Subject: Driverless tote carrier with a conveyor top

Hello,

In our parts warehouse, staff still push totes on trolleys between picking stations and packing benches. We want small driverless vehicles to take this over. They follow a line stuck to the floor, stop at floor marks, and pass a tote sideways, to either side, onto a roller station or take one from it. We would buy 100 a year.

The totes measure 400 × 300 mm and 600 × 400 mm and weigh up to 50 kg. The large ones ride with their long side across the vehicle. Our station rollers stand 447 mm above the floor, within 3 mm, and a tote should be off the vehicle within three seconds. Travel speed is 0.2 to 1.0 m/s, and one charge must last seven hours.

The aisles are tight: at most 820 × 570 mm over everything but the tote, and it must turn round within a 1,000 mm circle. Two people lift it into a van, so it may weigh 55 kg empty. The concrete has dips and humps of up to 8 mm and joint edges of up to 3 mm. It is scrubbed wet at night. Otherwise it is dry indoors, 5 to 35 °C.

People walk the same aisles, so ISO 3691-4 applies. Fully loaded, it must stop within 1 m from full speed. We want emergency stops at the front and rear. The front one should be in reach of a foot, and must take a 500 N kick. One person must be able to push a dead vehicle aside, and our own fitter should be able to change a drive motor within an hour.

We are aiming at 15,000 euros a vehicle, with no more than 10,000 euros spent on tooling in all. How you make it, and with whom, is up to you.

Regards,
Warehouse engineering

## Design

**1. What the floor and the totes ask**

I budget 42 kg empty. A first sum of the pieces points nearer 48 kg, so I size for 98 kg laden. Stopping at 1 m/s² takes 98 N. A 3 mm joint edge under both 75 mm front casters takes 0.43 of their load, estimated at 354 N, so about 150 N.

**2. Turning inside 1,000 mm**

A steered front wheel with a fixed axle 100 mm from the tail would swing the nose corner of a 700 × 500 body on a radius of about 630 mm, which is too wide. Two driven wheels at mid-length, steered by their speed difference, turn the same body with R60 corners inside 814 mm. Each motor, gearbox, brake and encoder is 158 mm long, so two fit end to end across the body.

**3. Keeping the driven wheels down**

- Six wheels on a rigid chassis would leave the drive wheels hanging in an 8 mm dip.
- Sprung drive wheels would work. But a spring set for the 245 N that a laden stop needs at friction 0.4 also takes half the empty weight.
- I choose a bogie on each side: an 8 mm 6061 arm with the drive wheel at one end and the rear caster at the other. It rocks on a 16 mm shaft 140 mm behind the axle.

With the caster trailing, the drive wheel gets 145/285 of what the pivot bears, at any load. An 8 mm dip needs up to 2.4° of swing, and rubber buffers stop it at 3°. With an 8 mm hump under the front casters as well, the chassis tips the other way: 8/285 + 12.1/365 is 0.061, or 3.5°, and the drive wheels hang. No spring lets the deck sink.

**4. Wheel torque and brakes**

- Need: 98 N plus 2% rolling drag is 117 N, or 4.4 Nm a wheel. The joint edge needs about 6 Nm for a moment.
- Drive: 100 W at 3,000 rpm through 20:1 at 90% efficiency gives 5.7 Nm rated and 8 Nm peak. At 150 rpm the 150 mm wheel reaches 1.18 m/s.
- Brake: 0.2 Nm × 20 is 4 Nm a wheel, 107 N in all, or 1.09 m/s² laden.

A pull handle at the rear opens both wheel brakes by cable, so that a dead vehicle rolls.

**5. A deck that hands over sideways**

Five 50 mm rollers lie at 80 mm pitch, so a 300 mm tote riding on the deck rests on at least three. A motor in every roller would mean five motors and five drivers. One motor roller with four round belts serves the price. Its 1.5 Nm gives 60 N; starting 50 kg at 0.6 m/s² takes 30 N plus drag. Its 3 Nm brake holds 120 N, against 39 N in the tightest curve allowed at 1.1 m/s (50 kg × 0.79 m/s²). A thin idle roller at each open side lies 4.5 mm lower and catches a dipping tote. Rails stop the tote fore and aft, 480 mm apart and adjustable down to 400.

**6. Carrying the deck**

Four single posts would each need a flange under the deck. Instead, one stainless tube of 30 × 20 × 2, bent twice, makes two legs and a flat seat. Two such hoops stand on the lid, and cables climb inside them.

The roller carriers stand beyond the hoops, so a bearer of 10 mm 6061 plate over each hoop reaches out to them. With 50 kg over one edge roller and against the rear rail, a bearer's end takes about 360 N. Over the 175 mm from the carrier to the hoop's flat seat that is 63 Nm. Beside the screw hole, 3.4 × 24 mm is left, so at most about 195 MPa, against a yield of about 275. Fatigue at that hole, from every handover, still has to be worked out.

**7. Shell and weight**

Chassis and lid come to about 8.4 kg in aluminium. In steel of the same thickness they would be 24 kg, and the vehicle would pass 55 kg. The chassis is 3 mm 5052, which bends and welds well. A mould for a cover this size would use up the tooling money, so the covers are 3 mm ABS, laser-cut flat and bent hot over simple forms. Sheet boxes keep the drive wheels' spray out of the base.

**8. People, and a foot on the button**

A laser scanner looks out of a slot in the nose over about 160°. It slows the vehicle, then stops it at 1 m/s². The front stop button sits 75 mm up in a recess, with a bracket behind it that leads a kick into the floor. The second button is in the deck's rear end.

**Making 100 a year**

- Chassis, brackets, pans, panels and carriers: 5052, laser-cut and bent. Inside radii are 4 mm on 3 mm sheet and 1.5 mm on 1.5 mm sheet, and flanges stop short of corners.
- Arms, motor plates and lid: 6061 plate, laser-cut, then milled only at holes or edges.
- Pivot blocks, caster seats, rails: sawn flat bar, drilled in jigs. Pivot housings and rail posts: turned.
- Hoops: bent on a mandrel, with sawn plugs welded in.
- Camera bezel, stop cup, camera shroud, deck corner caps: printed PA12, since their shapes don't unfold.
- Diffusers and light guides: laser-cut acrylic.

**Bought in**

Motors, gearboxes, brakes, encoders, wheels, casters, rollers, belts, pivot shaft and bushes, 25.6 V 20 Ah battery, drivers, safety controller, scanner, cameras, sensors, lights, buttons and fasteners.

**Cables**

- Drive leads are tied to the bogie arm, then to the electronics shelf, so they flex near the pivot and not at their plugs.
- The deck's supply climbs the right rear leg; the rear stop's lead comes down the left front one.
- Clips keep deck leads off the rollers.

**Putting it together**

1. Make up the chassis: tray, bridges and bulkheads with their pressed-in nuts, welded and coated.
2. Fit the floor and bulkhead modules. Build both bogies on their shaft, lower them in and screw the blocks from beneath.
3. Fit casters and wheel boxes, then push drive units and wheels in through the wall openings.
4. Fit sensors, covers, battery and the tested electronics shelf.
5. Bolt the hoops to the lid, close the base and hang on the side panels.
6. Build the deck on a bench and bolt it to the hoops.

To change a drive, the fitter takes off the side panel and the wheel, then four screws. The unit comes out sideways, its plugs and release cable are undone, and lid and battery stay put.

**Check against the email**

- Size: met without the tail bumper, 734 × 510 mm of 820 × 570; 737 long with the release handle pulled. A 600 mm tote overhangs each side by 45 mm.
- Turning circle: met without the tail bumper, 814 mm; a bumper that used all the length left would bring it to about 1,000 mm, even with R60 corners.
- Mass: 42 kg budgeted, perhaps 48; under 55 either way, to be weighed.
- Totes: met, both sizes fit between the rails (400 mm in 480) and can leave to either side.
- Payload 50 kg: met by calculation in the drive and, for a single load, in the bearers; to be load-tested.
- Roller height: met on a level floor, 447 mm; the carriers may sink an estimated 0.5 mm. A dip or hump at the station comes on top. Question for the buyer: can the stations stand clear of both? The edge rollers lie at 442.5 by intent.
- Handover: 550 mm at 0.3 m/s is 1.8 s plus ramps; to be tested against 3 s.
- Speed: met, up to 1.18 m/s available for the 1.0 asked; steady running at 0.2 to be tested.
- Line and floor marks: a camera and two sensors read them; tracking and stopping to be tested.
- Seven hours: to be tested; 512 Wh last 8.5 h at the planned average of 60 W, and seven hours allow 73 W.
- Dips and humps of 8 mm: met for the drive wheels, one at a time. Missed for a dip under them with a hump under the front casters, which takes 3.5° where the buffers allow 3°; a hump under the rear casters too makes it 4.8°. The buffers must let the bogies swing that far, and the room for it over the floor and under the wheel boxes has to be worked out. Joint edges of 3 mm: enough torque, to be tested on wet concrete. Missed from a standstill at friction 0.4: the drive wheels' 309 N give 124 N of grip, and the edge takes 150 N. Larger front casters, or backing off for a run-up, must be settled first.
- Stop within 1 m: 0.61 m from the 1.1 m/s trip speed plus reaction, about 0.75 m; to be tested.
- Emergency stops at front and rear: met, the front one 75 mm up.
- Kick of 500 N: the bracket holds. At the button's top edge, 500 N × 58 mm on 111 × 3 mm beside its screws is 174 MPa, against a yield of about 193; button and cup to be tested.
- Wet floors and 5 to 35 °C: to be tested; the base is open beneath, round the casters, so splash guards for the boards must be designed.
- Pushing by hand, and the one-hour motor change: to be tested.
- ISO 3691-4: missed at the tail, where nothing detects a person behind a backing vehicle; the rest to be assessed.
- Price and tooling: not costed, which must be done before release. Sheet work without moulds and the single motor roller serve them.

Weak spots, all still open:

- The scanner is blind behind, so backing is held to 0.3 m/s. A contact bumper round the tail must trip the stop; its depth and a slower backing speed have to be worked out within the 83 mm of length left and the 1,000 mm circle.
- The chassis stands on four points, so one front caster can hang over a dip. Whether it drops in as a tote crosses the deck has to be worked out.
- Empty on a wet floor, the brakes alone can lock the wheels. That slide must be measured, and the scanner's field or the speed set to suit.
- With a short 50 kg tote at the rear rail, the front casters lift at an estimated 2.5 m/s², and the drives can reach 2.2. That is too close, so the motor drivers must hold every start to 1 m/s², a limit not in the model yet.

**Blind tail, wet floor, hanging wheels**

The model below has neither the tail bumper nor the 4.8° of bogie swing, and the wet-floor settings are still to be made. All three hold up release, because people share the aisles; so do the joint edges and the buyer's answer about the stations, still to come, since an 8 mm dip there exceeds the 3 mm allowed.

design.py (build123d, millimetres) builds the pieces and their assembly, and ends with product, the parts list, where each made piece names the folder of its shop programs. Its other words: bodies: what moves as one, the first standing still; joins: how the copies of a body hold; joints: a tree, each at 0 in the pose drawn; holds_by: the pair that keeps a setting, or hand, or load; stops: copies that meet at the end of a range; couples: gears, screws, belts and cables; rolls: how it runs on the floor; cables: drawn only; order: each copy with the way it comes from, and how far; show: about six seconds of the product at work; along: threaded on before the wire is fixed; in_place: wound, tied or threaded where it sits; carries: the load of its use; yearly: how many are made in a year; spec: the ratings, loads, sizes and flows of such a product; drives: what moves each axis; tools: tool points with their payload; unit: two parts of one bought reducer or screw. Part 1 of 5:

FILE: design.py
"""Line-guided tote carrier with a raised roller deck. It drives toward -x; its left side is -y."""

from itertools import pairwise
from math import asin, atan2, cos, radians, sin, tan

from build123d import *


UP, DOWN, FORE, AFT, LEFT, RIGHT = (0, 0, 1), (0, 0, -1), (-1, 0, 0), (1, 0, 0), (0, -1, 0), (0, 1, 0)
BOTH = (-1, 1)
ON_FLOOR, HANGING = (Align.CENTER, Align.CENTER, Align.MIN), (Align.CENTER, Align.CENTER, Align.MAX)

# ---------------------------------------------------------------- outline and stock
LENGTH, WIDTH, CORNER_R = 700, 500, 60
NOSE, FLANK = LENGTH / 2, WIDTH / 2
CORNER = (NOSE - CORNER_R, FLANK - CORNER_R)
THICK, THICK_R = 3, 4  # structural sheet and its inside bend radius
THIN, THIN_R = 1.5, 1.5  # light sheet and its inside bend radius
THICK_BEND, THIN_BEND = THICK + THICK_R, THIN + THIN_R
SEAM, LEAD_IN = 0.5, 0.5
EDGE_BREAK = 0.3  # on the cut edges of large pieces, where a hand meets them
CLEAR = {3: 3.4, 4: 4.5, 5: 5.5, 6: 6.6, 8: 9}
PITCH = {3: 0.5, 4: 0.7, 5: 0.8, 6: 1, 8: 1.25}
TAP_DRILL = {3: 2.5, 4: 3.3, 5: 4.2, 6: 5, 8: 6.8}
CLINCH = {4: (5.4, 7.9, 2), 5: (6.4, 8.7, 2), 6: (8.7, 11, 4)}  # hole, body, height
STANDOFF_D, STANDOFF_L = 4.2, 10
INSERT_D, INSERT_L = 5, 8  # heat-set insert M4
PANEL_HOLE, PANEL_NOTCH_W, PANEL_NOTCH_TO = 22.3, 3.2, 24.1  # IEC 60947-5-1

# ---------------------------------------------------------------- base covers
SKIRT_Z, BASE_TOP, PLATE_T, PLATE_EDGE_R = 25, 220, 4, 2
PLATE_Z = BASE_TOP - PLATE_T
PLATE_SCREW = (230, 108)
COVER_T, COVER_TOP = 3, PLATE_Z - SEAM
SLOT_Z, SLOT_H, SLOT_SWEEP = 107, 33, 45
STRIP_H, STRIP_START, STRIP_PLAY, INSERT_PLAY = 14, 29, 0.2, 0.3
UPPER_STRIP, LOWER_STRIP = (198, -128), (54, -213)  # height, x of the rear end
TAPE_H, TAPE_T = 10, 2
MIXING_GAP, CHANNEL_WALL, CHANNEL_BACK, CHANNEL_ROOM, LEAD_HOLE = 10, 2, 1.5, 1.5, 4  # the light channels behind the diffusers
CHANNEL_H, CHANNEL_DEPTH, TAPE_INSET = STRIP_H + 2 * CHANNEL_WALL, MIXING_GAP + TAPE_T + CHANNEL_BACK, COVER_T + MIXING_GAP + TAPE_T
UPPER_LEAD_Y, LOWER_LEAD_X, COVER_CLIP_Z = 150, -272, 110
ARCH_Z, ARCH_FLARE, ARCH_EYE, ARCH_R, ARCH_RIM, ARCH_PROUD = 151, 32, 176, 24, 3, 2
ARCH_RECESS, ARCH_FLOOR, ARCH_DEPTH, LENS_D, LENS_COLLAR, LENS_SCREW = 5, 0.7, 13, 12, (20, 16, 3), 10  # the recess narrows to that share of its mouth
STOP_Z, CUP_D, CUP_RIM_D, CUP_RECESS, CUP_WALL = 75, 46, 52, 8, 3
SLANT, SLANT_X = 29, -203  # the side panel's front edge, and where it begins at the bottom
PANEL_Y, PANEL_END, PANEL_CORNER_R, SLANT_NOTCH_W, SLANT_NOTCH_PITCH = 253.5, 212, 15, 4, 60
PANEL_RETURN, PANEL_TOP_W, PANEL_FOOT_W = 12, 24, 58
PANEL_PINS, PANEL_PIN_Y, PANEL_SLOT_W, PANEL_SLIDE = (-60, 160), 239, 7.6, 12
PANEL_FOOT_SCREWS, PANEL_FOOT_SCREW_Y, PANEL_NOTCH_END = (-120, 180), 205, 165
BADGE, BADGE_D, BADGE_BORE, BADGE_DISC_T = (23, 124), 136, 120, 1
REAR_COVER_X = 247
STOP_DEPTH, CONTROL_DEPTH, SWITCH_BODY, SWITCH_NECK = 30, 40, 44, 7
BACKING_W, BACKING_TOP, BACKING_FOOT, BACKING_BORE, BACKING_SCREW = 120, 99, 38, 32, (-312, 48)
BACKING_X = COVER_T + CHANNEL_DEPTH + 2 * SEAM - NOSE
RIB_T, RIB_W, RIB_START, RIB_INNER_Y, RIB_LEVELS, RIB_SCREW_SPOTS = 10, 16, 70, 212, (36, 183), [(339, 105), (272, 230)]
RIB_PIN_Y, RIB_PIN_D, RIB_PIN_HOLE, RIB_PIN_L, RIB_PIN_DEPTH = 218, 4, 4.1, 16, 10
CONTROL_Z, MAIN_SWITCH_Y, RESET_Y, RELEASE_Y, SOCKET_Y, BUZZER, ANTENNA = 150, -160, -115, 115, 160, (40, 85), (130, 200)
CONTROL_SPOTS = [(MAIN_SWITCH_Y, CONTROL_Z), (RESET_Y, CONTROL_Z), BUZZER, (SOCKET_Y, CONTROL_Z), (RELEASE_Y, CONTROL_Z)]
HATCH, HATCH_OPENING, HATCH_R, HATCH_Z, HATCH_SCREW_Y = (180, 90), (124, 76), 8, 160, 80

# ---------------------------------------------------------------- chassis
FLOOR_Z = 28
FLOOR_TOP = FLOOR_Z + THICK
WALL_Y, WALL_TOP = 225, 211
WALL_IN = WALL_Y - THICK
BULKHEAD_X, BULKHEAD_Y, BULKHEAD_LIP, BULKHEAD_LIP_Y = 250, 243, 40, (75, 170)
TAB_W, TAB_L, TAB_PLAY, BULKHEAD_TAB_Y = 20, 2.5, 0.2, 30
FRONT_PORT, REAR_PORT, PORT_D, SMALL_PORT_D = (196, 156), (160, 165), 40, 16  # cable ports in the bulkheads
WELL_X, WELL_Y, WELL_TOP, WELL_R = 78, 181, 154, 20  # wheels and drive units come out through these openings
BOX_X, BOX_TOP, BOX_TAB, BOX_TAB_Z, BOX_SCREW = 79, 161, 20, 100, (91, 128)  # wheel boxes
BOX_OPENING, BOX_LEVER_SLOT = (37, 112), (12, 140)  # how far forward and how high they open for the drive unit
FRONT_CASTER, REAR_CASTER, CASTER_WELL_D = (-250, 140), (260, 130), 136
BRIDGE_W, BRIDGE_X, TAIL_WINDOW_TOP = 64, 72, 127
BRIDGE_TAB_Y = (BRIDGE_W - TAB_W) / 2

# ---------------------------------------------------------------- drive
WHEEL_D, WHEEL_W, TRACK, RATIO = 150, 25, 392, 20
AXLE_Z = WHEEL_D / 2
HUB_D, HUB_BOSS_D, HUB_BOSS_L, HUB_EDGE, HUB_HOLE_D, HUB_HOLE_CIRCLE, HUB_HOLES = 126, 30, 2, 1, 24, 76, 6
HUB_L = WHEEL_W + HUB_BOSS_L
SHAFT_D, SHAFT_L, KEY_W, KEY_L, KEY_SINK, KEYWAY_TO = 14, 26, 5, 20, 3, 9.3  # DIN 6885 A 5 x 5 x 20
GEARBOX_Y, GEARBOX_W, GEARBOX_L, PILOT_D, GEARBOX_CIRCLE = 170, 60, 60, 40, 52  # 60 mm planetary frame
OUTPUT_BEARING, OUTPUT_BEARING_PITCH, GEARBOX_THREAD = (17, 35, 10, 22.8), 13, 14  # 6003
MOTOR_D, MOTOR_L, MOTOR_FLANGE_T, MOTOR_PILOT_D, MOTOR_HOLES, MOTOR_THREAD = 57, 62, 5, 38.1, 47.14, 10  # NEMA 23
ROTOR_SHAFT_D, ROTOR_FLAT, ROTOR_SHAFT_L = 8, 3.5, 15
BRAKE_D, BRAKE_L, BRAKE_CIRCLE, ENCODER_D, ENCODER_L, ENCODER_HOLES = 52, 22, 44, 34, 14, 25
MOTOR_BACK = -GEARBOX_L - MOTOR_L
COLLAR_L = TRACK / 2 - WHEEL_W / 2 - HUB_BOSS_L - GEARBOX_Y
LEVER_Z, LEVER_T, LEVER_R, LEVER_W, LEVER_SWING = MOTOR_BACK - 17, 3, 55, 10, 10  # the brake's hand release
ANCHOR_T, WIRE_HOLE = 2, 2.5  # the lug on which its cable's sleeve bears
MOTOR_PLUG, BRAKE_PLUG, ENCODER_PLUG = (((d / 2, 0, z), AFT) for d, z in ((MOTOR_D, MOTOR_BACK + MOTOR_L / 2), (BRAKE_D, MOTOR_BACK - 5), (ENCODER_D, MOTOR_BACK - BRAKE_L - 11)))
RELEASE_TRAVEL = round(LEVER_R * sin(radians(LEVER_SWING)))
MOTOR_PLATE_X, MOTOR_PLATE_H, LAP_SCREWS, LAP_SCREW_Z, LAP_DOWELS, DOWEL_PLAY = (-33, 75), 66, (45, 66), 23, (44, 67), 0.03  # it laps the bogie arm's nose

# ---------------------------------------------------------------- casters and bogies
CASTER_H, CASTER_WHEEL_D, CASTER_WHEEL_W, TRAIL = 100, 75, 25, 25
CASTER_PLATE, CASTER_PLATE_T, CASTER_HOLES = 60, 2.5, 46
BRIDGE_H = CASTER_H - FLOOR_TOP
# Each drive wheel shares a bogie with the caster behind it. The drive wheels bear 38 per cent of the weight, 35 loaded, over dips and ridges of 10.
PIVOT_X, BOGIE_SWING = 140, 3
ARM_T, ARM_R, ARM_TOP = 8, 6, 116
ARM_EDGE = [(36, 42), (78, 37), (202, 37), (216, 86), (302, 86)]  # its lower edge, from nose to tail
ARM_Y = GEARBOX_Y - ARM_T  # its inner face
PIVOT_D, PIVOT_THREAD, PIVOT_PLAY = 16, 20, 0.2
BLOCK_Y, BLOCK_T, BLOCK_W, BLOCK_CROWN, BLOCK_BORE_L = 200, 15, 40, 16, 10  # the pivot blocks stand on the floor, 7 clear of the walls
BLOCK_SCREW_X, BLOCK_THREAD, BLOCK_SLOT = 13, 15, (7.2, 5.2)
PIVOT_Y, BLOCK_FOOT, BLOCK_DOWEL_DEPTH = BLOCK_Y + BLOCK_BORE_L, AXLE_Z - FLOOR_TOP, 11
BUSH_D, BUSH_L, BUSH_FLANGE_D, BUSH_FLANGE_T, BUSH_PRESS, BUSH_PLAY = 18, 12, 24, 1, 0.03, 0.05
THRUST_D, THRUST_T, SPACER_D, SPACER_WALL = 29, 1, 20, 1.5
HOUSING_D, HOUSING_SEAT_D, HOUSING_FIT, HOUSING_FLANGE_D, HOUSING_FLANGE_T, HOUSING_CIRCLE = 27, 28, 0.03, 54, 8, 42
HOUSING_L = BLOCK_Y - THRUST_T - PIVOT_PLAY - BUSH_FLANGE_T - ARM_Y
SPACER_L = 2 * (ARM_Y - HOUSING_FLANGE_T - BUSH_FLANGE_T - PIVOT_PLAY - THRUST_T)
SEAT_L, SEAT_T, SEAT_INBOARD, SEAT_SCREW_X, SEAT_THREAD = 80, 12, 32, 11, 15  # the rear caster's seat
SEAT_EDGE = ARM_Y - REAR_CASTER[1]
DOWEL_X, DOWEL_D, DOWEL_L, DOWEL_DEPTH = 33, 5, 14, 9
DOWEL_SLOT_L = 7  # the seat's fore dowel lies in a slot of the arm
BUFFER_D, BUFFER_H, BUFFER_OFF = 10, 3, 53

# ---------------------------------------------------------------- sensors in the base
SCANNER_X, SCANNER_D, SCANNER_Z = -298, 78, 111
SCANNER_BODY, SCANNER_BODY_X, SCANNER_TOP, SCANNER_SCREW_Y = (72, 90, 50), -292, 196, 25
SCANNER_BRACKET_W, SCANNER_BRACKET_H, SCANNER_BRACKET_L, SCANNER_BRACKET_SCREW = 136, 44, 60, (58, 168)
MARK, MARK_D, MARK_L, MARK_TOP = (-303, 196), 18, 56, 112
MARK_SHELF_Z, MARK_BRACKET_W, MARK_SCREW, MARK_WINDOW_D = 85, 36, (9, 115), 24
LINE_X, LINE_WINDOW, SHROUD, SHROUD_FOOT_Y, LINE_CAMERA, LINE_SCREW_Y = -163, (20, 64), (32, 92, 40), 56, (30, 64, 24), 40

# ---------------------------------------------------------------- battery and electronics
BATTERY, BATTERY_X, BATTERY_VOLTS = (80, 280, 160), -102, 25.6
BATTERY_TRAY_H, STRAP_W, STRAP_FOOT, STRAP_SCREW_Y = 25, 40, 26, 156
PAD, PAD_T, PAD_GAP, PAD_Y = (36, 40), 3, 2.1, 116
STRAP_Z = FLOOR_TOP + THIN
BATTERY_Z = STRAP_Z + PAD_GAP
SHELF_Z, SHELF_X, SHELF_Y, SHELF_LIP_Y, SHELF_PORT = 167, (-50, 182), 200, 175, (53, -100)
SHELF_SCREWS, SHELF_SCREW_Y, SHELF_PLAY = (-20, 160), 190, 2
LEDGE_X, LEDGE_W, LEDGE_H, LEDGE_SCREW_Z = (-35, 175), 41, 22, 179  # the shelf lies on two of them
SHELF_TOP, BOARD_Z = SHELF_Z + THIN, SHELF_Z + STANDOFF_L
BOARD_T, BOARD_CORNER, BOARD_HOLE = 1.6, 3, 3.2
EAR, EAR_T, PLUG_L = 12, 2, 8  # mounting ears and plugs of the bought modules
MOTOR_DRIVER, MOTOR_DRIVER_AT = (60, 90, 30), (160, 48)
SAFETY, SAFETY_AT = (100, 60, 40), (60, -167)
CONTACTOR, CONTACTOR_AT = (40, 40, 42), (-34, 95)  # it and the chopper hang on the rear bulkhead, at (y, z)
CHOPPER, CHOPPER_AT = (60, 50, 40), (26, 85)
FUSE_BLOCK, FUSE_BASE, FUSE_WINDOW = (96, 66, 26), (70, 60, 27), (88, 61)  # its base reaches through the rear bulkhead
COMPUTER, COMPUTER_HOLES, COMPUTER_HOLE, COMPUTER_AT = (85, 56), (58, 49), 2.75, (75, 160)
POWER_BOARD, POWER_HOLES, POWER_AT, CONTROL_VOLTS = (90, 140), (80, 130), (115, 0), 24
PEG_D, PEG_INSET, PEG_OFF = 3, 6.6, 4.2  # Mini-Fit Jr. sockets
IO_BOARD, IO_HOLES, IO_AT = (76, 90), (68, 82), (-5, 0)
CLIP_BASE, CLIP_BORE, CLIP_H = 16, 12, 14
# plugs of the bought units: where each stands, and the way it faces
BATTERY_PLUGS = {"main": ((-40, -120, 146), FORE), "charge": ((-40, 120, 146), FORE), "data": ((-40, 85, 146), FORE)}
FUSE_PLUGS = {"main": ((-35, -22, -17), FORE), "board": ((-35, 22, -17), FORE), "charge": ((35, -22, -17), AFT), "switch": ((-48, 16, 14), FORE), "socket": ((48, 16, 14), AFT)}
MOTOR_DRIVER_PLUGS = {"supply": ((20, 0, 30), UP), "motor": ((2, 0, 30), UP), "safety": ((20, -28, 30), UP)}
SAFETY_PLUGS = {"status": ((-30, 30, 14), RIGHT), "left wheel": ((-14, 30, 14), RIGHT), "right wheel": ((0, 30, 14), RIGHT), "supply": ((18, 30, 14), RIGHT),
                "left drive": ((-14, 30, 28), RIGHT), "right drive": ((0, 30, 28), RIGHT), "contactor": ((18, 30, 28), RIGHT),
                "scanner": ((-50, -18, 30), FORE), "rear stop": ((-50, -18, 14), FORE), "front stop": ((-50, 18, 25), FORE), "reset": ((50, 18, 28), AFT), "interlock": ((50, -18, 28), AFT)}
CONTACTOR_PLUGS = {"contacts": ((20, -12, 32), AFT), "coil and mirror": ((0, -20, 32), LEFT)}
CHOPPER_PLUGS = {"rail": ((30, 14, 30), AFT)}
ROLLER_DRIVER_PLUGS = {"supply": ((33, 18, 14), AFT), "motor": ((33, -18, 12), AFT), "bus": ((20, -30, 10), LEFT)}
SCANNER_PLUG = ((0, -45, -12), LEFT)
# sockets of the boards: the way each faces, and its place along that edge
POWER_SOCKETS = {"battery": ("-y", -15), "fuses": ("-y", 12), "contactor": ("+x", -44), "left drive": ("+x", -10), "right drive": ("+x", 8), "chopper": ("+x", 26),
                 "deck": ("+y", 20), "computer": ("+y", -20), "lights": ("-x", 22), "safety": ("-x", -35)}
IO_SOCKETS = {"out 1": ("+y", -20), "out 2": ("+y", -3), "in 1": ("+y", 15), "out 3": ("-y", -20), "out 4": ("-y", -3), "in 2": ("-y", 15),
              "bus": ("+x", 22), "out 5": ("+x", 0), "in 3": ("+x", -22)}

# ---------------------------------------------------------------- cable ties in the base
TIE_HOLE, TIE_STEM_D, TIE_BARB_D, TIE_BARB_L, TIE_SLIT, TIE_FOOT_D, TIE_H, TIE_W, TIE_BAND = 4.8, 4.7, 5.7, 3.5, 1.5, 10, 14, 4.8, 1.2
# each kind's bundle, and the sheet that it snaps into
TIE_KINDS = {"Small tie": (6, THICK), "Medium tie": (11, THICK), "Large tie": (16, THICK), "Small shelf tie": (6, THIN), "Medium shelf tie": (11, THIN), "Large shelf tie": (16, THIN), "Arm tie": (16, ARM_T)}
LOOM_Z, LOOM_TIES, FEED_Z, FEED_TIES = 176, (-165, -75), 195, (-140, -30, 80, 170)  # along both walls: the signal leads, and over them the battery's
NOSE_TIE, CROSS_Z, CROSS_TIES = (120, 159), 140, (40, 130)  # before and behind the front bulkhead, to both sides
FUSE_TIE, BUZZER_TIE, INTERLOCK_Z, INTERLOCK_TIES = (130, 138), (90, 138), 199, (-120, 0, 120)  # on the rear bulkhead
ARM_TIE = (80, 108)
LAMP_TIE, SWITCH_TIE, BRANCH_TIE, DECK_TIE, BUZZER_SHELF_TIES = (-30, 140), (150, -128), (170, -112), (135, 150), [(52, 95), (168, 122)]  # on the shelf
DRIVE_TIES, GATHER_TIE, RELEASE_TIES = [(PIVOT_X, y) for y in (-120, 0, 120)], (100, -100), [(168, -90), (168, 30)]  # under it

# ---------------------------------------------------------------- legs
LEG_X, LEG_Y, LEG_DEPTH, LEG_W, LEG_R, LEG_CORNER = 228, 190, 20, 30, 90, 3
LEG_WALL, PLUG, LEG_SCREW_OFF, LEG_CABLE_OFF, LEG_CABLE_D = 2, (15, 25, 15), -6.5, 6.5, 9
PLUG_OFF = (LEG_DEPTH - PLUG[0]) / 2 - LEG_WALL
DECK_SCREW, RIVET_NUT_D, RIVET_NUT_HEAD, LEG_EXIT_X, LEG_EXIT_D = (70, 195), 9, 11, 105, 10

# ---------------------------------------------------------------- deck
DECK_Z, DECK_SIDE_TOP, DECK_END_TOP = 387, 436, 440
DECK_FLOOR = DECK_Z + THICK
GUIDE_T, GUIDE_W, GUIDE_END = 5, 26, 150
GUIDE_ARM_SCREW, END_SCREW = (175, 232), (334, 120)
TAPE_CARRIER_W, EDGE_LEAD_Y, EDGE_LEAD_HOLE = 6, -38, 2.6
EDGE_TAPE_INSET = GUIDE_W + SEAM
END_SEAM_Y, CAP_WALL, CAP_RIM_Y = 161, 3, 234
CAP_BOSS_D, CAP_BOSSES, TAPPING_PILOT = 10, [(334, 176), (329, 212)], 3.4
BELLY_Z, BELLY_FOOT_X, SHIELD_TOP, SHIELD_R = 353, 124, 425, 28
SHIELD_INNER_Y, SHIELD_STUD, STUD_D, STUD_L = 212, (110, 405), 4, 12
BELLY_Y, BELLY_TOP_X, BELLY_LIP, BELLY_SCREW = 170, 146, 22, (158, 145)
STATUS_LAMP, STATUS_LAMP_D = (217, 407), 6
CARRIER_X, CARRIER_Y = 312, 232
CARRIER_FOOT, CARRIER_SCREW_X, CARRIER_SCREW_Y, CARRIER_PORT, REAR_STOP = 30, 293, (-120, 120), (40, 412), (-40, 412)
BEARER_Y, BEARER_T, BEARER_H, BEARER_SEAT, BEARER_END, BEARER_END_H, BEARER_NOTCH_R = DECK_SCREW[1], 10, 24, 145, 303, 14, 6
DECK_PORTS = [(-270, 40), (-105, 40), (270, -40), (-105, -40), (105, -40), (105, 40), (105, 120), (105, -120)]
DECK_CLIPS = [(-190, 40), (180, -40), (60, -40), (-50, -40), (160, 40), (125, 120), (125, -120)]  # they keep the cables off the rollers
ROLLER_DRIVER, ROLLER_DRIVER_AT, DECK_IO_AT = (66, 60, 24), (20, 125), (0, -40)

ROLLER_D, ROLLER_PITCH, ROLLER_Z, ROLLER_END = 50, 80, 422, 306
EDGE_ROLLER_D, EDGE_ROLLER_Y, EDGE_ROLLER_Z = 25, 218, 430
HEAD_D, EDGE_CAP_D, HEAD_L, CAP_FLANGE, GROOVE_R, GROOVE_ROOT_D, GROOVES, BELT_D = 49, 24, 34, 3, 3, 38, (9, 23), 5
TUBE_WALL, CAP_L, ROLLER_FLOAT = 1.5, 15, 0.5
HEX, EDGE_HEX, HEX_PLAY, AXLE_END = 11, 8, 0.3, 322  # the rollers' hexagon shafts
JOURNAL_D, EDGE_JOURNAL_D, COLLAR_D, EDGE_COLLAR_D = 12, 9, 19, 13
MOTOR_SHAFT_D, MOTOR_SHAFT_END = 12, 323  # M12 x 1, cut on the hexagon's corners
IDLER_Y = [k * ROLLER_PITCH for k in (-2, -1, 1, 2)]

RAIL_X, RAIL_Z, RAIL_W, RAIL_H, RAIL_L, RAIL_R = 250, 473, 20, 30, 496, 2
RAIL_HOLE_D, RAIL_HOLE_PITCH, RAIL_HOLE_DEPTH = 7, 15, 10
POST_D, POST_Y = 16, 120
POST_STUD_L, POST_RELIEF, POST_THREAD, POST_SLOT, TOMMY_D, TOMMY_Z = 16, (6, 3), 16, (210, 250), 4, 28
CLAMP, CLAMP_T = (60, 24), 6
POST_LEAD_OFF, POST_TIE_W, POST_TIE_BAND, POST_TIE_Z = 10, 2.5, 1, (412, 456)  # the outer light barriers' leads are tied to the rear posts, off the rollers
POST_L = RAIL_Z - DECK_FLOOR - CLAMP_T
HOLDER_Y, HOLDER_W, HOLDER_Z, HOLDER_R = (-231, 0, 231), 34, 453, 3
HOLDER_THREAD, RAIL_THREAD = 11, 19
EYE, EYE_Z, REFLECTOR_T = (19, 30, 18), 463, 8
EYE_SCREWS, EYE_THREAD = 18, 6


# ================================================================ sketches and features
def bent(plane, path, thickness, radius):
    """Section of a bent sheet. The path is one of its faces, with sharp corners; the sheet lies to the path's left."""
    points = [Vector(p) for p in path]
    lefts = [(b - a).normalized().rotate(Axis.Z, 90) for a, b in pairwise(points)]
    mitres = [lefts[0], *[(a + b) / (1 + a.dot(b)) for a, b in pairwise(lefts)], lefts[-1]]
    others = [p + m * thickness for p, m in zip(points, mitres)]
    with BuildSketch(plane) as section:
        Polygon(*points, *others[::-1], align=None)
        for k, (a, b) in enumerate(pairwise(lefts), 1):
            outer, inner = (points[k], others[k]) if a.cross(b).Z > 0 else (others[k], points[k])
            fillet(section.vertices().sort_by_distance(inner)[0], radius)
            fillet(section.vertices().sort_by_distance(outer)[0], radius + thickness)
    return section.sketch


def outline(plane, points, radius=0):
    """A polygon with all its corners rounded."""
    with BuildSketch(plane) as shape:
        Polygon(*points, align=None)
        if radius:
            fillet(shape.vertices(), radius)
    return shape.sketch


def section(points):
    """Half section of a turned piece, as (radius, z)."""
    return outline(Plane.XZ, points)


def across(y):
    """An upright plane at y, with x to the right and z up; it faces -y."""
    return Plane.XZ.offset(-y)


def four(x, y):
    return [(sx * x, sy * y) for sx in BOTH for sy in BOTH]


def sides(*spots):
    """Each (y, z) on the left and on the right."""
    return [(s * y, z) for y, z in spots for s in BOTH]


def square_on(circle):
    """Four holes on a bolt circle."""
    return four(circle / 2 * cos(radians(45)), circle / 2 * sin(radians(45)))


def pattern(centre, size):
    return [(centre[0] + x, centre[1] + y) for x, y in four(size[0] / 2, size[1] / 2)]


def ears(centre, size):
    """Where the two screws of a bought module stand."""
    return [(centre[0] + s * (size[0] + EAR) / 2, centre[1]) for s in BOTH]


def holes(plane, spots, d, depth=None):
    """Holes that enter at the plane and go against its normal; without a depth, through everything."""
    with Locations(*[plane.location * Pos(spot) for spot in spots]):
        if depth:
            Cylinder(d / 2, depth, align=HANGING, mode=Mode.SUBTRACT)
        else:
            Hole(d / 2)


def tapped(plane, spots, size, depth):
    """Blind threads, drilled three pitches deeper."""
    holes(plane, spots, size, depth)
    holes(plane, spots, TAP_DRILL[size], depth + 3 * PITCH[size])


def block(x, y, z, mode=Mode.ADD):
    """A box between two x, two y and two z."""
    with Locations((min(x), min(y), min(z))):
        Box(abs(x[1] - x[0]), abs(y[1] - y[0]), abs(z[1] - z[0]), align=Align.MIN, mode=mode)


def panel_hole(plane, spots, depth):
    """IEC 60947-5-1, with the notch that keeps a device from turning; it points along the plane's x."""
    with BuildSketch(plane) as keyed:
        with Locations(*spots):
            Circle(PANEL_HOLE / 2)
            Rectangle(PANEL_NOTCH_TO - PANEL_HOLE / 2, PANEL_NOTCH_W, align=(Align.MIN, Align.CENTER))
    extrude(keyed.sketch, -depth, mode=Mode.SUBTRACT)


def arch(plane, inset, share=1):
    """Outline of the camera bezel: a round crown on a wide foot. A share of it is shrunk toward the lens."""
    r, sill, inset = share * ARCH_R, ARCH_EYE - share * (ARCH_EYE - ARCH_Z), share * inset
    with BuildSketch(plane) as shape:
        touch = (r * cos(radians(ARCH_FLARE)), ARCH_EYE + r * sin(radians(ARCH_FLARE)))
        foot = touch[0] + (touch[1] - sill) * tan(radians(ARCH_FLARE))
        with BuildLine():
            Polyline((-touch[0], touch[1]), (-foot, sill), (foot, sill), touch)
            ThreePointArc(touch, (0, ARCH_EYE + r), (-touch[0], touch[1]))
        make_face()
        fillet(shape.vertices().group_by(Axis.Y)[0], share * (2 * ARCH_RIM + 1))
        if inset:
            offset(amount=-inset)
    return shape.sketch


def round_the_nose(z, inset, thickness, start, end):
    """Section of a band inside the right front corner, from y = start on the front to x = end on the side."""
    x, y = -NOSE + inset, FLANK - inset
    return bent(Plane.XY.offset(z), [(end, y), (x, y), (x, start)], thickness, CORNER_R - inset - thickness)


def slant_x(z):
    """The side panel's front edge at a height."""
    return SLANT_X + (z - FLOOR_Z + THIN) * tan(radians(SLANT))


# ================================================================ hole patterns that two pieces share
CASTER_SPOTS = four(CASTER_HOLES / 2, CASTER_HOLES / 2)
FRONT_CASTER_SPOTS, REAR_CASTER_SPOTS = ([(x, s * y) for s in BOTH] for x, y in (FRONT_CASTER, REAR_CASTER))
GEARBOX_SPOTS, HOUSING_SPOTS = square_on(GEARBOX_CIRCLE), square_on(HOUSING_CIRCLE)
ARM_HOUSING_SPOTS = [(PIVOT_X + x, y) for x, y in HOUSING_SPOTS]
ARM_SCREW_SPOTS, (ARM_SLOT_SPOT, ARM_DOWEL_SPOT) = ([(REAR_CASTER[0] + s * x, CASTER_H + SEAT_T / 2 - AXLE_Z) for s in BOTH] for x in (SEAT_SCREW_X, DOWEL_X))
LAP_SCREW_SPOTS, LAP_DOWEL_SPOTS, ARM_TIE_SPOT = [(x, s * LAP_SCREW_Z) for x in LAP_SCREWS for s in BOTH], [(x, 0) for x in LAP_DOWELS], (ARM_TIE[0], ARM_TIE[1] - AXLE_Z)
BLOCK_SPOTS = [(PIVOT_X, s * (BLOCK_Y + BLOCK_T / 2)) for s in BOTH]
BLOCK_SCREW_SPOTS = [(x + s * BLOCK_SCREW_X, y) for x, y in BLOCK_SPOTS for s in BOTH]
MOTOR_SPOTS, ENCODER_SPOTS = four(MOTOR_HOLES / 2, MOTOR_HOLES / 2), [(0, s * ENCODER_HOLES / 2) for s in BOTH]
BRAKE_SPOTS = [(BRAKE_CIRCLE / 2 * cos(radians(a)), BRAKE_CIRCLE / 2 * sin(radians(a))) for a in (60, 180, 300)]
STRAP_SCREW_SPOTS = [(BATTERY_X, s * STRAP_SCREW_Y) for s in BOTH]
SHROUD_SCREW_SPOTS = [(LINE_X, s * SHROUD_FOOT_Y) for s in BOTH]
MOTOR_DRIVER_SPOTS = [(MOTOR_DRIVER_AT[0], s * MOTOR_DRIVER_AT[1]) for s in BOTH]
FLOOR_MODULE_SPOTS = [ear for spot in MOTOR_DRIVER_SPOTS for ear in ears(spot, MOTOR_DRIVER)]
BULKHEAD_MODULE_SPOTS = [(y, z) for centre, size in ((CONTACTOR_AT, CONTACTOR), (CHOPPER_AT, CHOPPER)) for z, y in ears(centre[::-1], size)]
FUSE_SCREW_SPOTS = ears((0, HATCH_Z), FUSE_BLOCK)
COVER_SCREW_SPOTS = [spot for screw in RIB_SCREW_SPOTS for spot in four(*screw)]
BACKING_SCREW_SPOTS = [(BACKING_SCREW[0], s * BACKING_SCREW[1]) for s in BOTH]
SHELF_MODULE_SPOTS = ears(SAFETY_AT, SAFETY)
SHELF_STANDOFF_SPOTS, COMPUTER_SPOTS = pattern(POWER_AT, POWER_HOLES) + pattern(IO_AT, IO_HOLES), pattern(COMPUTER_AT, COMPUTER_HOLES)
SHELF_SCREW_SPOTS = [(x, s * SHELF_SCREW_Y) for s in BOTH for x in SHELF_SCREWS]
PANEL_TOP_SPOTS = [(x, s * PANEL_PIN_Y) for s in BOTH for x in PANEL_PINS]
PANEL_FOOT_SPOTS = [(x, s * PANEL_FOOT_SCREW_Y) for s in BOTH for x in PANEL_FOOT_SCREWS]
CARRIER_SCREW_SPOTS, BEARER_SCREW_SPOTS = [(s * CARRIER_SCREW_X, y) for s in BOTH for y in CARRIER_SCREW_Y], four(CARRIER_SCREW_X, BEARER_Y)
CAP_SCREW_SPOTS = [spot for boss in CAP_BOSSES for spot in four(*boss)]


# ================================================================ base covers
def make_front_cover():
    """Hot-bent ABS. Origin on the floor, under the middle of the vehicle."""
    tail, gap = slant_x(COVER_TOP), 2
    with BuildPart() as cover:
        extrude(bent(Plane.XY.offset(SKIRT_Z), [(tail, FLANK), (-NOSE, FLANK), (-NOSE, -FLANK), (tail, -FLANK)], COVER_T, CORNER_R - COVER_T), COVER_TOP - SKIRT_Z)
        extrude(outline(Plane.XZ, [(slant_x(0) - gap, 0), (0, 0), (0, BASE_TOP), (slant_x(BASE_TOP) - gap, BASE_TOP)]), WIDTH, both=True, mode=Mode.SUBTRACT)
        reach = 2 * CORNER_R
        end = (-CORNER[0] - reach * cos(radians(SLOT_SWEEP)), CORNER[1] + reach * sin(radians(SLOT_SWEEP)))
        extrude(outline(Plane.XY.offset(SLOT_Z), [(-CORNER[0], CORNER[1]), end, (end[0], -end[1]), (-CORNER[0], -CORNER[1])]), SLOT_H, mode=Mode.SUBTRACT)
        for z, x in (UPPER_STRIP, LOWER_STRIP):
            first, last = STRIP_START + STRIP_H / 2, x - STRIP_H / 2
            for side in BOTH:
                block((-NOSE - 1, last), (side * first, side * (FLANK + 1)), (z - STRIP_H / 2, z + STRIP_H / 2), Mode.SUBTRACT)
            holes(Plane.YZ, [(side * first, z) for side in BOTH], STRIP_H)
            holes(Plane.XZ, [(last, z)], STRIP_H)
        extrude(arch(Plane.YZ, ARCH_RIM), -LENGTH, mode=Mode.SUBTRACT)
        holes(Plane.YZ, [(0, STOP_Z)], CUP_D)
    return cover.part


def make_rear_cover():
    with BuildPart() as cover:
        path = [(REAR_COVER_X, -FLANK), (NOSE, -FLANK), (NOSE, FLANK), (REAR_COVER_X, FLANK)]
        extrude(bent(Plane.XY.offset(FLOOR_Z), path, COVER_T, CORNER_R - COVER_T), COVER_TOP - FLOOR_Z)
        panel_hole(Plane((NOSE, 0, 0), UP, AFT), [(z, -y) for y, z in CONTROL_SPOTS], COVER_T)
        with BuildSketch(Plane.YZ.offset(NOSE)):
            with Locations((0, HATCH_Z)):
                RectangleRounded(*HATCH_OPENING, HATCH_R)
        extrude(amount=-COVER_T, mode=Mode.SUBTRACT)
        holes(Plane.YZ, [(s * HATCH_SCREW_Y, RIB_LEVELS[1]) for s in BOTH], CLEAR[4])
    return cover.part


def make_fuse_hatch():
    with BuildPart() as hatch:
        with BuildSketch():
            RectangleRounded(*HATCH, HATCH_R)
        extrude(amount=COVER_T)
        holes(Plane.XY, [(s * HATCH_SCREW_Y, RIB_LEVELS[1] - HATCH_Z) for s in BOTH], CLEAR[4])
    return hatch.part


def rib_plate():
    """Cemented into a cover's corner. A lower rib lies on the floor, and is screwed from beneath."""
    x, y = NOSE - COVER_T, FLANK - COVER_T
    with BuildPart() as rib:
        with BuildSketch() as plan:
            Polygon((x, RIB_START), (x, y), (BULKHEAD_X, y), (BULKHEAD_X, RIB_INNER_Y), (x - RIB_W, RIB_INNER_Y), (x - RIB_W, RIB_START), align=None)
            fillet(plan.vertices().sort_by_distance((x, y))[0], CORNER_R - COVER_T)
            fillet(plan.vertices().sort_by_distance((x - RIB_W, RIB_INNER_Y))[0], RIB_W)
        extrude(amount=RIB_T / 2, both=True)
    return rib.part


def make_cover_rib():
    """An upper rib's end is pinned to the bulkhead; in the rear cover it takes a screw of the hatch too."""
    with BuildPart() as rib:
        add(rib_plate())
        holes(Plane.XY, RIB_SCREW_SPOTS, INSERT_D)
        holes(Plane((BULKHEAD_X, 0, 0), RIGHT, FORE), [(RIB_PIN_Y, 0)], RIB_PIN_HOLE, RIB_PIN_DEPTH + 1)
        holes(Plane.YZ.offset(NOSE - COVER_T), [(HATCH_SCREW_Y, 0)], INSERT_D, INSERT_L + 2)
    return rib.part


def diffuser(end):
    """Opal strip that lies flush in a slot of the front cover. Turned over, it serves the other side."""
    height, first, last = STRIP_H - 2 * STRIP_PLAY, STRIP_START + STRIP_H / 2, end - STRIP_H / 2
    with BuildPart() as strip:
        extrude(round_the_nose(-height / 2, 0, COVER_T, first, last), height)
        for plane in (Plane((-NOSE, first, 0), z_dir=AFT), Plane((last, FLANK, 0), z_dir=LEFT)):
            with BuildSketch(plane):
                Circle(height / 2)
            extrude(amount=COVER_T)
    return strip.part


def make_upper_diffuser():
    return diffuser(UPPER_STRIP[1])


def make_lower_diffuser():
    return diffuser(LOWER_STRIP[1])


def channel_lip(end):
    """Two are cemented behind each diffuser, over and under it; with the back they make a white channel in which the light mixes."""
    with BuildPart() as lip:
        extrude(round_the_nose(0, COVER_T, MIXING_GAP + TAPE_T, STRIP_START, end), CHANNEL_WALL)
    return lip.part


def make_upper_channel_lip():
    return channel_lip(UPPER_STRIP[1])


def make_lower_channel_lip():
    return channel_lip(LOWER_STRIP[1])


def channel_back(end, lead_hole):
    """Bent hot. The tape sticks on it, and shines across the gap at the opal. Turned over, it serves the other side."""
    with BuildPart() as back:
        extrude(round_the_nose(-CHANNEL_H / 2, TAPE_INSET, CHANNEL_BACK, STRIP_START, end), CHANNEL_H)
        holes(lead_hole, [(0, 0)], LEAD_HOLE, CHANNEL_BACK)
    return back.part


def make_upper_channel_back():
    return channel_back(UPPER_STRIP[1], Plane((TAPE_INSET - NOSE, UPPER_LEAD_Y, 0), z_dir=FORE))


def make_lower_channel_back():
    return channel_back(LOWER_STRIP[1], Plane((LOWER_LEAD_X, FLANK - TAPE_INSET, 0), z_dir=RIGHT))


def make_camera_bezel():
    """Origin on the cover's outer face, at floor height."""
    with BuildPart() as bezel:
        extrude(arch(Plane.YZ, 0), -ARCH_PROUD)
        extrude(arch(Plane.YZ, ARCH_RIM + INSERT_PLAY), ARCH_DEPTH)
        loft([arch(Plane.YZ.offset(-ARCH_PROUD), 2 * ARCH_RIM), arch(Plane.YZ.offset(ARCH_RECESS), 2 * ARCH_RIM, ARCH_FLOOR)], ruled=True, mode=Mode.SUBTRACT)
        with Locations(Plane((ARCH_RECESS, 0, ARCH_EYE), z_dir=FORE)):
            Cone(LENS_COLLAR[0] / 2, LENS_COLLAR[1] / 2, LENS_COLLAR[2], align=ON_FLOOR)
        holes(Plane.YZ, [(0, ARCH_EYE)], LENS_D + 0.6)
        holes(Plane.YZ.offset(ARCH_DEPTH), [(s * LENS_SCREW, ARCH_EYE - LENS_SCREW) for s in BOTH], 1.7, 6.5)
    return bezel.part


def make_stop_cup():
    """Recess for the stop button; its rim bears on the cover's outer face at z = 0, and its skirt reaches the backing."""
    outside, inside, floor, skirt = CUP_D / 2 - INSERT_PLAY, CUP_D / 2 - CUP_WALL + 0.5, -CUP_RECESS - CUP_WALL, SEAM - NOSE - BACKING_X
    with BuildPart() as cup:
        revolve(section([(0, floor), (outside - CUP_WALL, floor), (outside - CUP_WALL, skirt), (outside - LEAD_IN, skirt), (outside, skirt + LEAD_IN), (outside, 0), (CUP_RIM_D / 2, 0),
                         (CUP_RIM_D / 2, 1), (CUP_RIM_D / 2 - 1, ARCH_PROUD), (inside + 1, ARCH_PROUD), (inside, 1), (inside, -CUP_RECESS), (0, -CUP_RECESS)]), Axis.Z)
        panel_hole(Plane.XY.offset(-CUP_RECESS), [(0, 0)], CUP_WALL)
    return cup.part


def make_stop_backing():
    """Stands behind the cup, and leads a kick on the stop button into the chassis. Origin at its heel."""
    with BuildPart() as backing:
        extrude(bent(Plane.XZ, [(0, BACKING_TOP - FLOOR_TOP), (0, 0), (BACKING_FOOT, 0)], THICK, THICK_R), BACKING_W / 2, both=True)
        holes(Plane.YZ, [(0, STOP_Z - FLOOR_TOP)], BACKING_BORE)
        holes(Plane.XY, [(x - BACKING_X, y) for x, y in BACKING_SCREW_SPOTS], CLEAR[4])
    return backing.part


def make_left_side_panel():
    """A shallow tray that hooks over the chassis wall. With its two foot screws out, it slides aft off its pins. Origin on the floor, in its outer face."""
    low, high = FLOOR_Z - THIN, WALL_TOP + THIN
    edge = lambda z: slant_x(z) + THIN_BEND / cos(radians(SLANT))
    bottom, top, rear = low + THIN_BEND, high - THIN_BEND, PANEL_END - THIN_BEND
    foot_relief, head_relief, punch_room = 3, 4, 14  # the flanges stop short of the corners
    along, corner = Vector(sin(radians(SLANT)), 0, cos(radians(SLANT))), Vector(PANEL_END - PANEL_CORNER_R, low + PANEL_CORNER_R)
    with BuildPart() as panel:
        with BuildSketch(Plane.XZ) as face:
            Polygon((edge(bottom), bottom), (corner.X, bottom), (corner.X, low), (PANEL_END, low), (PANEL_END, corner.Y), (rear, corner.Y), (rear, top), (edge(top), top), align=None)
            fillet(face.vertices().sort_by_distance((PANEL_END, low))[0], PANEL_CORNER_R - THIN)
        extrude(amount=-THIN)
        extrude(bent(Plane.YZ.offset(edge(top) + THIN), [(PANEL_TOP_W, high), (0, high), (0, top - THIN)], THIN, THIN_R), rear - edge(top) - 2 * THIN)
        extrude(bent(Plane.YZ.offset(edge(bottom) + punch_room), [(0, bottom + THIN), (0, low), (PANEL_FOOT_W, low)], THIN, THIN_R), corner.X - edge(bottom) - punch_room - THIN)
        extrude(bent(Plane.XY.offset(corner.Y + THIN), [(rear - THIN, 0), (PANEL_END, 0), (PANEL_END, PANEL_RETURN)], THIN, THIN_R), top - corner.Y - THIN - head_relief)
        start = Plane(Vector(slant_x(bottom), 0, bottom) + along * 2 * foot_relief, z_dir=along, x_dir=Vector(RIGHT).cross(along))
        run = (top - bottom) / along.Z - 2 * foot_relief - head_relief
        extrude(bent(start, [(0, PANEL_RETURN), (0, 0), (THIN_BEND + THIN, 0)], THIN, THIN_R), run)
        with Locations(*[start.offset((run + s * SLANT_NOTCH_PITCH) / 2) for s in BOTH]):
            Box(2 * (THIN_BEND + THIN), 2 * PANEL_RETURN, SLANT_NOTCH_W, mode=Mode.SUBTRACT)
        block((-WELL_X, PANEL_NOTCH_END), (PANEL_Y - WALL_Y, PANEL_FOOT_W), (low, FLOOR_Z), Mode.SUBTRACT)  # clears the wheel and the pivot block's screws
        with BuildSketch(Plane.XY.offset(high)):  # bayonet slots
            with Locations(*[(x - PANEL_SLIDE / 2, PANEL_Y - PANEL_PIN_Y) for x in PANEL_PINS]):
                SlotCenterToCenter(PANEL_SLIDE, PANEL_SLOT_W)
            with Locations(*[(x - PANEL_SLIDE, PANEL_Y - PANEL_PIN_Y) for x in PANEL_PINS]):
                Rectangle(PANEL_SLOT_W, PANEL_TOP_W, align=(Align.CENTER, Align.MIN))
        extrude(amount=-THIN, mode=Mode.SUBTRACT)
        holes(Plane.XY.offset(FLOOR_Z), [(x, PANEL_Y - PANEL_FOOT_SCREW_Y) for x in PANEL_FOOT_SCREWS], CLEAR[4], THIN)
    return panel.part


def make_right_side_panel():
    return mirror(make_left_side_panel(), Plane.XZ)


def make_badge_ring():
    with BuildPart() as ring:
        with BuildSketch():
            Circle(BADGE_D / 2)
            Circle(BADGE_BORE / 2, mode=Mode.SUBTRACT)
        extrude(amount=THIN)
    return ring.part


def make_badge_disc():
    with BuildPart() as disc:
        with BuildSketch():
            Circle((BADGE_BORE - SEAM) / 2)
        extrude(amount=BADGE_DISC_T)
    return disc.part


def top_plate_blank():
    with BuildPart() as plate:
        with BuildSketch():
            RectangleRounded(LENGTH, WIDTH, CORNER_R)
        extrude(amount=PLATE_T)
        holes(Plane.XY, four(*PLATE_SCREW), CLEAR[6])
        holes(Plane.XY, four(LEG_X, LEG_Y + LEG_SCREW_OFF), CLEAR[8])
        holes(Plane.XY, [(s * LEG_X, s * (LEG_Y + LEG_CABLE_OFF)) for s in BOTH], LEG_CABLE_D)
    return plate.part


def make_top_plate():
    with BuildPart() as plate:
        add(top_plate_blank())
        fillet(plate.faces().sort_by(Axis.Z)[-1].outer_wire().edges(), PLATE_EDGE_R)
        chamfer(plate.faces().sort_by(Axis.Z)[0].outer_wire().edges(), EDGE_BREAK)
    return plate.part

# ================================================================ chassis
def make_chassis_tray():
    """Floor and both walls in one blank; the walls' ends butt on the bulkheads, and are welded to them. Origin in the middle of its underside."""
    wall_end, ledge, top = BULKHEAD_X - THICK, FLANK - COVER_T - SEAM, WALL_TOP - FLOOR_Z
    neck = WALL_Y - THICK_BEND - THICK
    with BuildPart() as tray:
        with BuildSketch():
            RectangleRounded(LENGTH - 2 * (COVER_T + SEAM), 2 * ledge, CORNER_R - COVER_T - SEAM)
            Rectangle(2 * BULKHEAD_X, WIDTH, mode=Mode.SUBTRACT)
            Rectangle(2 * BULKHEAD_X, 2 * neck)
        extrude(amount=THICK)
        path = [(-ledge, top - THICK), (-WALL_Y, top - THICK), (-WALL_Y, 0), (WALL_Y, 0), (WALL_Y, top - THICK), (ledge, top - THICK)]
        extrude(bent(Plane.YZ, path, THICK, THICK_R), wall_end, both=True)
        for side in BOTH:
            with BuildSketch(across(side * WELL_Y)):
                RectangleRounded(2 * WELL_X, 2 * (WELL_TOP - FLOOR_Z), WELL_R)
            extrude(amount=side * (WELL_Y - FLANK), mode=Mode.SUBTRACT)
            for end in BOTH:  # the walls' top flanges stop short of the bulkheads
                block((end * (BULKHEAD_X - 2 * THICK_BEND), end * wall_end), (side * neck, side * FLANK), (top - THICK_BEND - THICK, top), Mode.SUBTRACT)
        with BuildSketch():
            with Locations(*four(BULKHEAD_X - THICK / 2, BULKHEAD_TAB_Y), *[(FRONT_CASTER[0] + x, y) for x, y in four(BRIDGE_X + THICK / 2, FRONT_CASTER[1] - BRIDGE_TAB_Y)]):
                Rectangle(THICK + 2 * TAB_PLAY, TAB_W + 2 * TAB_PLAY)
            with Locations(*BLOCK_SPOTS):  # the blocks' dowels set the axle square
                SlotOverall(*BLOCK_SLOT, rotation=90)
            with Locations(*FRONT_CASTER_SPOTS, *REAR_CASTER_SPOTS):
                Circle(CASTER_WELL_D / 2)
            with Locations(*[(MARK[0], s * MARK[1]) for s in BOTH]):
                Circle(MARK_WINDOW_D / 2)
            with Locations((LINE_X, 0)):
                RectangleRounded(*LINE_WINDOW, THICK)
        extrude(amount=THICK, mode=Mode.SUBTRACT)
        floor = Plane.XY.offset(THICK)
        holes(floor, COVER_SCREW_SPOTS, CLEAR[4], THICK)
        holes(floor, BLOCK_SCREW_SPOTS, CLEAR[6], THICK)
        holes(floor, STRAP_SCREW_SPOTS, CLINCH[5][0], THICK)
        holes(floor, FLOOR_MODULE_SPOTS + SHROUD_SCREW_SPOTS + BACKING_SCREW_SPOTS + PANEL_FOOT_SPOTS, CLINCH[4][0], THICK)
        holes(Plane.XY.offset(top), PANEL_TOP_SPOTS, CLINCH[4][0], THICK)
        holes(Plane.XZ, [(x, LEDGE_SCREW_Z - FLOOR_Z) for x in SHELF_SCREWS] + [(s * BOX_SCREW[0], BOX_SCREW[1] - FLOOR_Z) for s in BOTH], CLINCH[4][0])
        holes(Plane.XZ, [(x, LOOM_Z - FLOOR_Z) for x in LOOM_TIES] + [(x, FEED_Z - FLOOR_Z) for x in FEED_TIES], TIE_HOLE)
    return tray.part


def bulkhead(caster_y, window, drilled):
    """Stands on the floor, with a window over each caster; two lips carry the top plate. Its outer face is at x = 0."""
    top = PLATE_Z - FLOOR_TOP
    root, relief = top - THICK_BEND - THICK, THICK + 1
    with BuildPart() as wall:
        with BuildSketch(Plane.YZ):
            Rectangle(2 * BULKHEAD_Y, top, align=(Align.CENTER, Align.MIN))
            with Locations(*[(s * BULKHEAD_TAB_Y, 0) for s in BOTH]):
                Rectangle(TAB_W, 2 * TAB_L)
            with Locations(*[(s * caster_y, 0) for s in BOTH]):
                RectangleRounded(CASTER_WELL_D, 2 * window, THICK_BEND, mode=Mode.SUBTRACT)
            with Locations(*[(s * sum(BULKHEAD_LIP_Y) / 2, root) for s in BOTH]):
                Rectangle(BULKHEAD_LIP_Y[1] - BULKHEAD_LIP_Y[0] + 2 * relief, top, align=(Align.CENTER, Align.MIN), mode=Mode.SUBTRACT)
        extrude(amount=-THICK)
        for y in (BULKHEAD_LIP_Y[1], -BULKHEAD_LIP_Y[0]):
            extrude(bent(across(y), [(0, root), (0, top), (-BULKHEAD_LIP, top)], THICK, THICK_R), BULKHEAD_LIP_Y[1] - BULKHEAD_LIP_Y[0])
        holes(Plane.XY.offset(top), [(PLATE_SCREW[0] - BULKHEAD_X, s * PLATE_SCREW[1]) for s in BOTH], CLINCH[6][0], THICK)
        for d, spots in [(CLEAR[4], sides((RIB_PIN_Y, RIB_LEVELS[1]))), *drilled]:
            holes(Plane.YZ, [(y, z - FLOOR_TOP) for y, z in spots], d, THICK)
    return wall.part


def make_front_bulkhead():
    """It stands on the casters' bridges; the light channels pass through notches in its ends."""
    notch = FLANK - COVER_T - CHANNEL_DEPTH - CHANNEL_ROOM
    with BuildPart() as wall:
        add(bulkhead(FRONT_CASTER[1], BRIDGE_H + THICK + TAB_PLAY,
                     [(PORT_D, sides(FRONT_PORT)), (SMALL_PORT_D, [(0, STOP_Z)]), (TIE_HOLE, sides(NOSE_TIE, *[(y, CROSS_Z) for y in CROSS_TIES])),
                      (CLINCH[5][0], sides(SCANNER_BRACKET_SCREW)), (CLINCH[4][0], sides(*[(MARK[1] + s * MARK_SCREW[0], MARK_SCREW[1]) for s in BOTH]))]))
        with BuildSketch(Plane.YZ):
            with Locations(*sides(*[(BULKHEAD_Y, z - FLOOR_TOP) for z, _ in (UPPER_STRIP, LOWER_STRIP)])):
                RectangleRounded(2 * (BULKHEAD_Y - notch), CHANNEL_H + 2 * CHANNEL_ROOM, THIN)
        extrude(amount=-THICK, mode=Mode.SUBTRACT)
    return wall.part


def make_rear_bulkhead():
    """The bogies' tails swing in its windows, and the fuse block sits in its middle."""
    with BuildPart() as wall:
        add(bulkhead(REAR_CASTER[1], TAIL_WINDOW_TOP - FLOOR_TOP,
                     [(PORT_D, sides(REAR_PORT)), (SMALL_PORT_D, [(RELEASE_Y, CONTROL_Z)]), (TIE_HOLE, [*sides(FUSE_TIE), BUZZER_TIE, *[(y, INTERLOCK_Z) for y in INTERLOCK_TIES]]),
                      (CLINCH[4][0], BULKHEAD_MODULE_SPOTS + FUSE_SCREW_SPOTS)]))
        with BuildSketch(Plane.YZ):
            with Locations((0, HATCH_Z - FLOOR_TOP)):
                RectangleRounded(*FUSE_WINDOW, THIN)
        extrude(amount=-THICK, mode=Mode.SUBTRACT)
    return wall.part


def make_front_bridge():
    """A channel over a front caster's well, with a tab under each leg."""
    with BuildPart() as channel:
        extrude(bent(Plane.XZ, [(-BRIDGE_X, 0), (-BRIDGE_X, BRIDGE_H), (BRIDGE_X, BRIDGE_H), (BRIDGE_X, 0)], THICK, THICK_R), BRIDGE_W / 2, both=True)
        with Locations(*[(s * (BRIDGE_X + THICK / 2), -BRIDGE_TAB_Y) for s in BOTH]):
            Box(THICK, TAB_W, TAB_L, align=HANGING)
        holes(Plane.XY, CASTER_SPOTS, CLINCH[6][0])
    return channel.part


def make_right_wheel_box():
    """Keeps a drive wheel's spray out of the base; the motor plate closes its opening. Origin on the floor, in the chassis wall's inner face; the box stands toward -y."""
    inner, outer, top = WELL_Y - THIN - WALL_IN, BOX_X + THIN, BOX_TOP - FLOOR_TOP
    shoulder, tab_z, relief = top - THIN_BEND, BOX_TAB_Z - FLOOR_TOP, 2
    with BuildPart() as box:
        path = [(-outer - BOX_TAB, -THIN), (-outer, -THIN), (-outer, inner), (outer, inner), (outer, -THIN), (outer + BOX_TAB, -THIN)]
        extrude(bent(Plane.XY, path, THIN, THIN_R), shoulder - SEAM)
        extrude(bent(Plane.YZ, [(-SEAM, top), (inner, top), (inner, shoulder - THIN)], THIN, THIN_R), outer - THIN_BEND - SEAM, both=True)
        for side in BOTH:
            block((side * BOX_X, side * (outer + BOX_TAB)), (-THICK_R - SEAM, 0), (0, tab_z), Mode.SUBTRACT)
            block((side * BOX_X, side * outer), (-THICK_BEND, -SEAM), (THICK_R + SEAM, tab_z - relief))
        with BuildSketch(Plane.XZ):
            RectangleRounded(2 * BOX_LEVER_SLOT[0], 2 * (BOX_LEVER_SLOT[1] - FLOOR_TOP), THICK_R)
        extrude(amount=-inner, mode=Mode.SUBTRACT)
        block((-BOX_OPENING[0], outer), (inner, inner + THIN_BEND + THIN), (0, BOX_OPENING[1] - FLOOR_TOP), Mode.SUBTRACT)
        holes(Plane.XZ, [(s * BOX_SCREW[0], BOX_SCREW[1] - FLOOR_TOP) for s in BOTH], CLEAR[4])
    return box.part


def make_left_wheel_box():
    return mirror(make_right_wheel_box(), Plane.XZ)


# ================================================================ bogies
def arm_outline():
    corners = [*ARM_EDGE, (ARM_EDGE[-1][0], ARM_TOP), (ARM_EDGE[0][0], ARM_TOP)]
    return outline(Plane.XY, [(x, z - AXLE_Z) for x, z in corners], ARM_R)


def make_bogie_arm():
    """Flat, and the same on both sides. Origin on the drive wheel's axis; x runs aft, y up."""
    with BuildPart() as arm:
        extrude(arm_outline(), ARM_T)
        holes(Plane.XY, [(PIVOT_X, 0)], HOUSING_SEAT_D)  # H7
        chamfer([e for e in arm.edges().filter_by(GeomType.CIRCLE) if e.radius > 2 * ARM_R], LEAD_IN)
        holes(Plane.XY, ARM_HOUSING_SPOTS + LAP_SCREW_SPOTS, 5)
        holes(Plane.XY, ARM_SCREW_SPOTS, CLEAR[6])
        holes(Plane.XY, LAP_DOWEL_SPOTS, DOWEL_D)  # H7
        holes(Plane.XY, [ARM_DOWEL_SPOT], DOWEL_D + DOWEL_PLAY)  # it places the caster seat
        with BuildSketch():  # it holds the seat level, and takes up the scatter of the dowels' distance
            with Locations(ARM_SLOT_SPOT):
                SlotOverall(DOWEL_SLOT_L, DOWEL_D + DOWEL_PLAY)
        extrude(amount=ARM_T, mode=Mode.SUBTRACT)
        holes(Plane.XY, [ARM_TIE_SPOT], TIE_HOLE)
    return arm.part


def motor_plate_outline():
    front, rear = MOTOR_PLATE_X
    return outline(Plane.XY, [(x, s * MOTOR_PLATE_H / 2) for x, s in ((front, -1), (rear, -1), (rear, 1), (front, 1))], ARM_R)


def make_motor_plate():
    """Carries the gearmotor, and is dowelled and screwed to the arm's outer face. With the wheel off, four screws let the whole drive unit out through the wall."""
    with BuildPart() as plate:
        extrude(motor_plate_outline(), ARM_T)
        holes(Plane.XY, [(0, 0)], PILOT_D)  # H7 for the gearbox's pilot
        chamfer([e for e in plate.edges().filter_by(GeomType.CIRCLE) if e.radius > 2 * ARM_R], LEAD_IN)
        holes(Plane.XY, GEARBOX_SPOTS + LAP_SCREW_SPOTS, CLEAR[5])
        holes(Plane.XY, LAP_DOWEL_SPOTS, DOWEL_D + DOWEL_PLAY)
    return plate.part


def make_pivot_block():
    """Screwed on an end of the pivot shaft, where it shuts in the thrust washer; its foot stands on the floor. z = 0 is its inner face, +x is up."""
    bore, foot = (PIVOT_D + HOUSING_FIT) / 2, Plane((-BLOCK_FOOT, 0, BLOCK_T / 2), RIGHT, FORE)
    with BuildPart() as post:
        block((-BLOCK_FOOT, BLOCK_CROWN), (-BLOCK_W / 2, BLOCK_W / 2), (0, BLOCK_T))
        revolve(section([(0, 0), (bore + LEAD_IN, 0), (bore, LEAD_IN), (bore, BLOCK_BORE_L), (0, BLOCK_BORE_L)]), Axis.Z, mode=Mode.SUBTRACT)
        holes(Plane.XY, [(0, 0)], CLEAR[8])
        tapped(foot, [(s * BLOCK_SCREW_X, 0) for s in BOTH], 6, BLOCK_THREAD)
        holes(foot, [(0, 0)], DOWEL_D, BLOCK_DOWEL_DEPTH)
    return post.part
